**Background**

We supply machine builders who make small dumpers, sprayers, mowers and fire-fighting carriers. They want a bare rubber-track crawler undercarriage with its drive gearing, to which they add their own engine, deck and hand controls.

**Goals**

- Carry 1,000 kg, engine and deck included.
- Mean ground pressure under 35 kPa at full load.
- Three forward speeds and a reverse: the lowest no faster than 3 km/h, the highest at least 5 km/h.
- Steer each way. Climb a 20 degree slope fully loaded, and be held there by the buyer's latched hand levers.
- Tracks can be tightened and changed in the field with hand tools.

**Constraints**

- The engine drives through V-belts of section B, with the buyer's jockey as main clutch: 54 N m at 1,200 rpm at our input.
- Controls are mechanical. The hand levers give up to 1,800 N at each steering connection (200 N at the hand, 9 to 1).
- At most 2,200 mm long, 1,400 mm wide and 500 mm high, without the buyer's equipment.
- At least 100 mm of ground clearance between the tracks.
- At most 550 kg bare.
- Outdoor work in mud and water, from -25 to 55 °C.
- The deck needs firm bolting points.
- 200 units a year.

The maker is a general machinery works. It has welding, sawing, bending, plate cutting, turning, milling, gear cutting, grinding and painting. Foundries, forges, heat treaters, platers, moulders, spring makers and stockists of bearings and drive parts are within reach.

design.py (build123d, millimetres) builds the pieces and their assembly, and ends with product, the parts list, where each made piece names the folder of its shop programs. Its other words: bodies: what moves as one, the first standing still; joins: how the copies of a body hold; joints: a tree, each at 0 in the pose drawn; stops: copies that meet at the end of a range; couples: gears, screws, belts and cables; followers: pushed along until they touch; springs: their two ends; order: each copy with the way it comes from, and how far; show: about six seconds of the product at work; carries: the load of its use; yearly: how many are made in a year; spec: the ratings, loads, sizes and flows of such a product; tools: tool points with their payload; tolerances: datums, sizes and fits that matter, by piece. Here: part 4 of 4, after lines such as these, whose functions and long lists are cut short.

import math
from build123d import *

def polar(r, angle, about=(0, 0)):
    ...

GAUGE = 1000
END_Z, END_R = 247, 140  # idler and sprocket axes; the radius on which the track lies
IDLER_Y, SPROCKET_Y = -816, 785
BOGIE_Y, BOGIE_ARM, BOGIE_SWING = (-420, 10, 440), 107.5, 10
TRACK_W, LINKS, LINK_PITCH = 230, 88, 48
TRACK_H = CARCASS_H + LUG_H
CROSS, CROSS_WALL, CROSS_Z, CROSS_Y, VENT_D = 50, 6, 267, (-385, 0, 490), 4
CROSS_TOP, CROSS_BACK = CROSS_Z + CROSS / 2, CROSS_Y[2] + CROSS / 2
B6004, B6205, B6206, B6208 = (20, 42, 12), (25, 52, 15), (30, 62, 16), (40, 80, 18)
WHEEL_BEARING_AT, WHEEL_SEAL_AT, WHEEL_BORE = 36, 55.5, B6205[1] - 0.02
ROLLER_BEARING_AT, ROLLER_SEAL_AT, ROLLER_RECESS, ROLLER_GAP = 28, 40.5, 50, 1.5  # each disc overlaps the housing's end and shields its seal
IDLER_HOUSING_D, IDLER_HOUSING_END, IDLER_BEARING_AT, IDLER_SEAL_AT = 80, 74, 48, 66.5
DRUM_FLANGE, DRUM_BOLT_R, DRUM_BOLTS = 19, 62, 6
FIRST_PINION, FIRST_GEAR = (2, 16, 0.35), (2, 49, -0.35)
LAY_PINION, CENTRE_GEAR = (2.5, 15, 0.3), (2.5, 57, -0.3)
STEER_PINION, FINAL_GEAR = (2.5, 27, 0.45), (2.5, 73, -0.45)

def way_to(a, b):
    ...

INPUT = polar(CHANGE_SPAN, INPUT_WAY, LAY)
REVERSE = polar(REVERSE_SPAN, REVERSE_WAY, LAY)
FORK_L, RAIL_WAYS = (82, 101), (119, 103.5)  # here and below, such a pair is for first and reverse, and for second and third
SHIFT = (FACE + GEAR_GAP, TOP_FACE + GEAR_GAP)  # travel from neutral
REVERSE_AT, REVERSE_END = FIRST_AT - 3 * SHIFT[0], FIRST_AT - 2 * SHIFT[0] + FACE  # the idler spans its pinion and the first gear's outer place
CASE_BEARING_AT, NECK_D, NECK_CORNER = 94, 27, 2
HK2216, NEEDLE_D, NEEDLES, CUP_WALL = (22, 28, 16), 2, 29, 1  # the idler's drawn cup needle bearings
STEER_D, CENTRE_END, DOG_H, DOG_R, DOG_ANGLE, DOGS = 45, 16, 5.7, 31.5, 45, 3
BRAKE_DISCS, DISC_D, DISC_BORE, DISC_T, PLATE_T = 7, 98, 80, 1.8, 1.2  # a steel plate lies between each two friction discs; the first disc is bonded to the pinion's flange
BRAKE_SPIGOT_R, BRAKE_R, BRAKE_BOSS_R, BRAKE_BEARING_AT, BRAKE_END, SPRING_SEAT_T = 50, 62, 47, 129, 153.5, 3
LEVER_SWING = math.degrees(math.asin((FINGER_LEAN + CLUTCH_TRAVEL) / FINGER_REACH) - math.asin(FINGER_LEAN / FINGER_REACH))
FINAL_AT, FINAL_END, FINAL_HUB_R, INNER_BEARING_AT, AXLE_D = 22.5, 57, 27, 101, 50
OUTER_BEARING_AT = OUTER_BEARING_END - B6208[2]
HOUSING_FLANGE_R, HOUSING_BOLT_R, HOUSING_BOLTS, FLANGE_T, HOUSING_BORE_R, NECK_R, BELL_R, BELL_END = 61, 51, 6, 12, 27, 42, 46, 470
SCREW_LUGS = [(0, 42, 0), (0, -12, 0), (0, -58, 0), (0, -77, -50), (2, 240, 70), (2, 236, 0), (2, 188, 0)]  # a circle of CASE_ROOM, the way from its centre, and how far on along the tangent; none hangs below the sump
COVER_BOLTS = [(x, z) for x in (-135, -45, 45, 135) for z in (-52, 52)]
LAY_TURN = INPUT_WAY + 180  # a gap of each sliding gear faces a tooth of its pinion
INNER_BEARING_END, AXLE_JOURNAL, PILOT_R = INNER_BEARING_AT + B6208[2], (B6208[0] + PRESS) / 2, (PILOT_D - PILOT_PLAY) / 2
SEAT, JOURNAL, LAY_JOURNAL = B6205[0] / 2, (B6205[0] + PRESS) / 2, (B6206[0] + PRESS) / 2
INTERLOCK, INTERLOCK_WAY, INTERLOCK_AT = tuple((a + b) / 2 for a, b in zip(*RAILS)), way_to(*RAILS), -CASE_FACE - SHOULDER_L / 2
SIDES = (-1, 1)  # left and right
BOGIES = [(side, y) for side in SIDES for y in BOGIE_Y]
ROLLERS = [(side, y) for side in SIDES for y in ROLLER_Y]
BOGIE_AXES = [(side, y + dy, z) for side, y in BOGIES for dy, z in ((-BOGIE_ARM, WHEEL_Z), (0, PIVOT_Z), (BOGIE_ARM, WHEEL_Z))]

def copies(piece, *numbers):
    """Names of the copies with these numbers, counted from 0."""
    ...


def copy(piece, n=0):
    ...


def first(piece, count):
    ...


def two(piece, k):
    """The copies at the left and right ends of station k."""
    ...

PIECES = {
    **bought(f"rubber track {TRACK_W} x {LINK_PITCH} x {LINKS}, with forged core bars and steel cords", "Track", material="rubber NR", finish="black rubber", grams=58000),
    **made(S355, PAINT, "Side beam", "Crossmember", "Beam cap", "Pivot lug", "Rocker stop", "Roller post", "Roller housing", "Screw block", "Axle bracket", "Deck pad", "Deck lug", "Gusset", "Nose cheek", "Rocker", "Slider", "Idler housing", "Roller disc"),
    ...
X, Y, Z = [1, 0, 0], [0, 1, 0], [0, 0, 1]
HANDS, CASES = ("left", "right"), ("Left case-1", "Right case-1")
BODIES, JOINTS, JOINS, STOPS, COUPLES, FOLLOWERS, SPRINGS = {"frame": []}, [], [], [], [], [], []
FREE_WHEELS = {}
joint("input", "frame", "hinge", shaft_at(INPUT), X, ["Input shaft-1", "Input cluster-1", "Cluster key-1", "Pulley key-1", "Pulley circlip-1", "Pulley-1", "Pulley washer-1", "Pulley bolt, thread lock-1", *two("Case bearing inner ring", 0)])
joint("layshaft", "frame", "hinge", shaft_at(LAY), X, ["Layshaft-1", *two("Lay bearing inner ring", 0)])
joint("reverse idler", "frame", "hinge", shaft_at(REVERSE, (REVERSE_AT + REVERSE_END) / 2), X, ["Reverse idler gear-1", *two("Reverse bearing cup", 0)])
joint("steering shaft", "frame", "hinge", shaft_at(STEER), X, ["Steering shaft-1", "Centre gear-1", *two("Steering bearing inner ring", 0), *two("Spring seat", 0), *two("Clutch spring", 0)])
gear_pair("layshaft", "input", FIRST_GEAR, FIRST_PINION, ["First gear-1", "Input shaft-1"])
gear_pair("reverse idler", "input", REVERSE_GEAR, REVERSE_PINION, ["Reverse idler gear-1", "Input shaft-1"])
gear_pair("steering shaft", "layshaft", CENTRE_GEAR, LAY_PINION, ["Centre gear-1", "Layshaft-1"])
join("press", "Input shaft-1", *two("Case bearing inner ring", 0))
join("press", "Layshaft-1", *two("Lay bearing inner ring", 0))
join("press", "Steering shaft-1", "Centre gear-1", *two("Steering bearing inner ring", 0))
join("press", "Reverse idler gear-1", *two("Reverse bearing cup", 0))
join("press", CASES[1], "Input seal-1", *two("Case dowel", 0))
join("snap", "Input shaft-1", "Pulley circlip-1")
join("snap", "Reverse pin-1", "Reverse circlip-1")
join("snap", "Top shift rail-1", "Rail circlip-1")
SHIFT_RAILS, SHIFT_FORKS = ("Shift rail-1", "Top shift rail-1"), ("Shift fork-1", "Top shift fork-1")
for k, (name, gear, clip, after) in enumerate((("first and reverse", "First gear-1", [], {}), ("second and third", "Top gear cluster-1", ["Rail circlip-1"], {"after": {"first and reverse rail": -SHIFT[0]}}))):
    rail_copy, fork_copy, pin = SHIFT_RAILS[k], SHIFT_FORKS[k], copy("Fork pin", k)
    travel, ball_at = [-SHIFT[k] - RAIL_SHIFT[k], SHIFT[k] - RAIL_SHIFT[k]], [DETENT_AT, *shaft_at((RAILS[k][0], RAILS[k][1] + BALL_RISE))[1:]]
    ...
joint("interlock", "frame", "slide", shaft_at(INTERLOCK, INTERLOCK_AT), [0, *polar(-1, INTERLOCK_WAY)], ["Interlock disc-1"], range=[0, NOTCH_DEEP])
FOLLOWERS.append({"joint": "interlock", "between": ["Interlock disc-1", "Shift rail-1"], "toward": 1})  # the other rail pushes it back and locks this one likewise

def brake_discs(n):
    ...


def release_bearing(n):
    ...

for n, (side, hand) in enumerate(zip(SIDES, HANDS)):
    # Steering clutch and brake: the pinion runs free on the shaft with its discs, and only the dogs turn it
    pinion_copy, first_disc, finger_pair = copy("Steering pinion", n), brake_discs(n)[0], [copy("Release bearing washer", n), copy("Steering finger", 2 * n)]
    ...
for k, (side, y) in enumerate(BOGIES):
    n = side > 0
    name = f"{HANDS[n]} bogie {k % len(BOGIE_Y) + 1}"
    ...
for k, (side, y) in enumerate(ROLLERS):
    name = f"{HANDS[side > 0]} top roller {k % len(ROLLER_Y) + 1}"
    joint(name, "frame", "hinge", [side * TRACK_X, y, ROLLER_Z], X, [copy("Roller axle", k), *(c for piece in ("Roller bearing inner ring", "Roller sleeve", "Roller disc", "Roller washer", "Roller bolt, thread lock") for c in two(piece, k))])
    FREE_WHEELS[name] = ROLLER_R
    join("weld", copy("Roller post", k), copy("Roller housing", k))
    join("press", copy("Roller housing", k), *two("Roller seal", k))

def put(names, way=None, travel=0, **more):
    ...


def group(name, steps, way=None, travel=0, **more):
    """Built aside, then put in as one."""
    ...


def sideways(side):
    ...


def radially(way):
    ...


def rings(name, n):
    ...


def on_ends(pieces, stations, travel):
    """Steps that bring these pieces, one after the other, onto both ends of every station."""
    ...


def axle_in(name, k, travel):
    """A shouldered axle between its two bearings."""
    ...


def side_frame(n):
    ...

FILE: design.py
def case_with_axle(n):
    """A case half with its half shaft in both bearings, its steering fork and its final gear."""
    out, inward = sideways(SIDES[n]), sideways(-SIDES[n])
    return [put(CASES[n]), put(copy("Stop pin", n), Z, 20),
            *group(f"{HANDS[n]} half shaft", [put(copy("Half shaft", n)), put(rings("Axle", 2 * n), inward, 100)], out, 110), put(copy("Axle housing", n), out, 420),
            *(put(copy("Housing screw", HOUSING_BOLTS * n + k), path=[[30 * SIDES[n], 0, 0], [0, *polar(20, 360 * k / HOUSING_BOLTS)], [400 * SIDES[n], 0, 0]]) for k in range(HOUSING_BOLTS)),
            put(rings("Axle", 2 * n + 1), out, 100), put(copy("Axle seal", n), out, 80),
            put(copy("Steering finger", 2 * n), inward, 110), put(copy("Finger spacer", n), inward, 110), put(copy("Steering finger", 2 * n + 1), inward, 110),
            *group(f"{HANDS[n]} lever shaft", [put(copy("Lever shaft", n)), put(copy("Lever seal", n), in_place="opened")], Z, 240), put(copy("Finger pin", n), inward, 110),
            put(copy("Final gear", n), inward, 110), put(copy("End plate", 2 * n), inward, 40), put(copy("Half shaft bolt, thread lock", 2 * n), inward, 60)]


def rail_with_fork(k):
    return [put(SHIFT_RAILS[k]), put(SHIFT_FORKS[k], X, 180), put(copy("Fork pin", k), radially(RAIL_WAYS[k]), 30), *[put("Rail circlip-1", sideways(-1), 120)] * k, put(copy("Rail seal", k), in_place="opened")]


def clutch_and_brake(n):
    """From outside, onto the steering shaft; the housing then carries that end of it."""
    out, inward, discs = sideways(SIDES[n]), sideways(-SIDES[n]), brake_discs(n)
    plates = copies("Brake plate", *range((BRAKE_DISCS - 1) * n, (BRAKE_DISCS - 1) * (n + 1)))
    pinion = [put(copy("Steering pinion", n)), put(copy("Pinion bush", n), out, 100), put(discs[0], out, 40), put(release_bearing(n), inward, 80)]
    return [*group(f"{HANDS[n]} pinion", pinion, out, 140), *(put(piece, out, 60) for pair in zip(plates, discs[1:]) for piece in pair),
            put(copy("Clutch spring", n), out, 80), put(copy("Spring seat", n), out, 30), put(rings("Steering", n), out, 30), put(copy("Brake housing", n), out, 50), put(copies("Brake screw", *range(3 * n, 3 * n + 3)), out, 40)]


def bogie(k):
    """The inner rocker and its wheels come up round the pivot tube; the pin and the outer rocker close them in."""
    side = BOGIES[k][0]
    steps = [put(copy("Rocker", 2 * k + (side < 0)))]
    for w in (2 * k, 2 * k + 1):
        steps += group(f"road wheel {w + 1}", [put(copy("Road wheel", w)), *axle_in("Wheel", w, 60), *on_ends(["Wheel circlip", "Wheel seal"], [w], 50)], sideways(side), 30)
    return [*group(f"bogie {k + 1}", steps, [0, 0, -1], 100), put(copy("Pivot pin", k), sideways(side), 200), put(copy("Rocker", 2 * k + (side > 0)), sideways(side), 20)]


def tensioner(n):
    screw = group(f"{HANDS[n]} tension screw", [put(copy("Tension screw", n)), put(copy("Lock nut", n), [0, -1, 0], 80)], Y, 60)
    return [put(copy("Slider", n)), put(copy("Idler housing", n), [0, -1, 0], 40), put(copy("Push lug", n), Z, 20), *axle_in("Idler", n, 70),
            *on_ends(["Seal sleeve", "Idler seal", "Idler disc", "Idler washer", "Idler bolt, thread lock"], [n], 70), *screw]


def sprocket_with_drums(n):
    holes = range(DRUM_BOLTS * n, DRUM_BOLTS * (n + 1))
    return [put(copy("Sprocket", n)), *on_ends(["Sprocket drum"], [n], 40), put(copies("Drum bolt", *holes), sideways(SIDES[n]), 130), put(copies("Drum nut", *holes), sideways(-SIDES[n]), 80)]


LEFT = sideways(-1)
REVERSE_SET = [put("Reverse idler gear-1"), *(put([copy("Reverse bearing cup", n), copy("Reverse bearing needles", n)], sideways(SIDES[n]), 30) for n in (0, 1)),
               put("Reverse pin-1", LEFT, 60), put("Reverse ring-1", X, 10), put("Reverse circlip-1", X, 10)]
LAY_SET = [put("Layshaft-1"), put("First gear-1", LEFT, 110), put(rings("Lay", 0), LEFT, 30), *group("first fork", rail_with_fork(0), radially(RAIL_WAYS[0]), 70)]
# The left half lies on the bench and takes one shaft at a time, each into its own seat; the right half closes it
GEARBOX = [
    *case_with_axle(0), *group("input shaft", [put("Input shaft-1"), put(rings("Case", 0), LEFT, 30)], X, 130),
    *group("reverse idler", REVERSE_SET, path=[[19.5, 0, 0], [0, *polar(8, way_to(INPUT, REVERSE))], [330, 0, 0]]), put("Reverse washer-1", LEFT, 10), put("Reverse bolt, thread lock-1", LEFT, 40), *group("layshaft", LAY_SET, X, 400), put("Cluster key-1", radially(LAY_TURN), 10),
    *group("centre gear", [put("Steering shaft-1"), put("Centre gear-1", X, 180)], X, 380), *clutch_and_brake(0),
    *group("top gears", [put("Top gear cluster-1"), *group("top fork", rail_with_fork(1), radially(RAIL_WAYS[1]), 60)], X, 400),
    put("Input cluster-1", X, 210), put(rings("Case", 1), X, 140), put(rings("Lay", 1), X, 130),  # these two bearings slide on warmed to 110 C
    *group("right half", [*case_with_axle(1), put(two("Case dowel", 0), LEFT, 20)], X, 260), put(first("Case screw", len(SCREW_LUGS)), LEFT, 50), *clutch_and_brake(1),
    put("Interlock disc-1", radially(INTERLOCK_WAY + 90), 30), put("Interlock screw-1", LEFT, 50),
    put(two("Plug ring", 0), LEFT, 20), put(two("Oil plug", 0), LEFT, 30), put(two("Detent ball", 0), Z, 50), put(two("Detent spring", 0), Z, 50), put(two("Detent plug", 0), Z, 30),
    put("Cover gasket-1", Z, 30), put("Cover-1", Z, 30), put(first("Cover bolt", len(COVER_BOLTS)), Z, 40), put("Breather-1", Z, 20),
    put(two("Steering lever", 0), Z, 20), put(two("Lever washer", 0), Z, 10), put(two("Lever bolt, thread lock", 0), Z, 30),
    put("Input seal-1", X, 120), put("Pulley circlip-1", X, 80), put("Pulley key-1", radially(LAY_TURN), 10), put("Pulley-1", X, 70), put("Pulley washer-1", X, 10), put("Pulley bolt, thread lock-1", X, 40)]
ALL_BOGIES, ALL_ROLLERS = range(len(BOGIES)), range(len(ROLLERS))
ORDER = [
    *group("frame", [*group("left side frame", side_frame(0)), put(first("Crossmember", 3), X, 20), *group("right side frame", side_frame(1), X, 20),
                     put(first("Axle bracket", 4), Y, 60), put(first("Deck pad", 2), Z, 20), put(first("Deck lug", 4), Z, 20), put(first("Gusset", 2), Z, 40), put(first("Nose cheek", 2), Z, 20)]),
    *on_ends(["Pivot bush"], ALL_BOGIES, 30), put(first("Grease nipple", len(BOGIES)), [0, 0, -1], 20), *(step for k in ALL_BOGIES for step in bogie(k)),
    *(put([copy(piece, 2 * k + (end > 0)) for k in range(len(BOGIE_AXES))], sideways(end), 40) for piece in ("Bogie washer", "Bogie bolt, thread lock") for end in SIDES),
    *(step for k in ALL_ROLLERS for step in axle_in("Roller", k, 40)), *on_ends(["Roller sleeve", "Roller seal", "Roller disc", "Roller washer", "Roller bolt, thread lock"], ALL_ROLLERS, 50),
    *(step for n in (0, 1) for step in group(f"{HANDS[n]} tensioner", tensioner(n), [0, -1, 0], 260)), put(two("Screw circlip", 0), Y, 15),
    *group("gearbox", GEARBOX, Y, 400), put(two("Nose shim", 0), Z, 50), put("Nose bolt-1", LEFT, 90), put("Nose nut-1", X, 30),
    put(first("U bolt", 4), [0, 0, -1], 220), put(first("Pad washer", 8), Z, 50), put(first("Pad nut", 8), Z, 50),  # tightened to 25 N m: more would dent the axle housings
    *(step for n in (0, 1) for step in (*group(f"{HANDS[n]} sprocket", sprocket_with_drums(n), sideways(SIDES[n]), 130),
                                        put(copy("End plate", 2 * n + 1), sideways(SIDES[n]), 70), put(copy("Half shaft bolt, thread lock", 2 * n + 1), sideways(SIDES[n]), 90))),
    put(two("Track", 0), in_place="opened")]  # the endless tracks are levered on with the idlers drawn back, and O-rings are stretched on

# It is sold without an engine or electrics. The buyer's engine drives the pulley by three B belts under his guard, with a jockey as the clutch;
# his rods work the rails and, from 9 to 1 hand levers that latch for parking, the steering levers.
PAYLOAD, INPUT_RPM, INPUT_TORQUE = 1000, 1200, 54
ROD_PULL = 1800  # at a steering lever's eye; the brake then gives 199 N m, which holds the loaded machine on 20 degrees
STEER_RATIO, FINAL_RATIO = FIRST_GEAR[1] / FIRST_PINION[1] * CENTRE_GEAR[1] / LAY_PINION[1], FINAL_GEAR[1] / STEER_PINION[1]


def driven(steps, missed=(0, 0)):
    turn = 360 / DOGS
    return {"input": -turn * steps * STEER_RATIO, **{name: turn * (steps - missed[name.startswith("right")]) / FINAL_RATIO * END_R / r for name, r in FREE_WHEELS.items()}}


def rocked(angle):
    return {f"{hand} bogie {k + 1}": angle * (-1) ** k for hand in HANDS for k in range(len(BOGIE_Y))}

def slackened(turns):
    return {f"{hand} {part}": way * 360 * turns for hand in HANDS for part, way in (("lock nut", 1), ("tension screw", -1))}


SHOW = [{"move": {"first and reverse rail": -SHIFT[0], **slackened(10)}, "seconds": 0.5}, {"move": {"second and third rail": -SHIFT[1], **slackened(0)}, "seconds": 0.5},
        {"move": {"second and third rail": SHIFT[1]}, "seconds": 0.3}, {"move": {"second and third rail": 0}, "seconds": 0.2},
        {"move": {"first and reverse rail": -2 * SHIFT[0]}, "seconds": 0.2}, {"move": {"first and reverse rail": 0}, "seconds": 0.3},
        {"move": {**driven(3), **rocked(3)}, "seconds": 1.2, "steady": True}, {"move": {"left steering lever": LEVER_SWING}, "seconds": 0.3},
        {"move": driven(5, (2, 0)), "seconds": 0.8, "steady": True}, {"move": {"left steering lever": 0, "right steering lever": LEVER_SWING}, "seconds": 0.3},
        {"move": driven(7, (2, 2)), "seconds": 0.8, "steady": True}, {"move": {"right steering lever": 0}, "seconds": 0.3},
        {"move": {**driven(9, (2, 2)), **rocked(0)}, "seconds": 0.8, "steady": True}]


def seats(size, r, *places, ra=0.8):
    return [{"at": [0, r, z], "size": size, "ra": ra} for z in places]


def both_seats(size, r, z, ra=0.8):
    return seats(size, r, -z, z, ra=ra)


TOLERANCES = {piece: {"features": features} for piece, features in {
    "Input shaft": both_seats("js5", JOURNAL, CASE_BEARING_AT + 7), "Layshaft": both_seats("js5", LAY_JOURNAL, CASE_BEARING_AT + 7), "Steering shaft": both_seats("js5", AXLE_JOURNAL, BRAKE_BEARING_AT + 7),
    "Half shaft": seats("js5", AXLE_JOURNAL, INNER_BEARING_AT + 9, OUTER_BEARING_AT + 9), "Reverse pin": seats("h6", HK2216[0] / 2, REVERSE_AT + 9, ra=0.4),
    "Wheel axle": both_seats("h6", B6205[0] / 2, WHEEL_SEAL_AT, 0.4), "Road wheel": seats("JS7", WHEEL_BORE / 2, 0, ra=1.6),
    "Roller housing": both_seats("H7", B6004[1] / 2, ROLLER_BEARING_AT + 6, 1.6), "Idler housing": both_seats("H7", B6206[1] / 2, IDLER_BEARING_AT + 8, 1.6),
    "Axle housing": seats("H7", B6208[1] / 2, OUTER_BEARING_AT + 9, ra=1.6), "Brake housing": seats("H7", B6208[1] / 2, BRAKE_BEARING_AT + 9, ra=1.6)}.items()}
product = {
    "name": "Rubber track crawler undercarriage",
    "yearly": 200,
    "pieces": PIECES, "bodies": BODIES, "joins": JOINS, "joints": JOINTS, "stops": STOPS, "couples": COUPLES, "followers": FOLLOWERS, "springs": SPRINGS, "order": ORDER,
    "tools": [{"on": "Crossmember-2", "at": [0, CROSS_Y[1], CROSS_TOP], "payload_kg": PAYLOAD}],
    "carries": [{"on": [*first("Crossmember", 3), *first("Deck pad", 2), *first("Deck lug", 4)], "newtons": 9.81 * PAYLOAD}],
    "show": SHOW, "tolerances": TOLERANCES,
    "spec": {"grams": 460000, "size": [GAUGE + TRACK_W, SPROCKET_Y - IDLER_Y + 2 * (END_R + TRACK_H), END_Z + END_R + TRACK_H],
             "use": "vehicle, outdoor", "celsius": [-25, 55], "rpm": INPUT_RPM,
             "loads": [{"joint": "input", "newton_metres": INPUT_TORQUE}, *({"joint": f"{hand} steering lever", "newtons": ROD_PULL} for hand in HANDS)]},
}
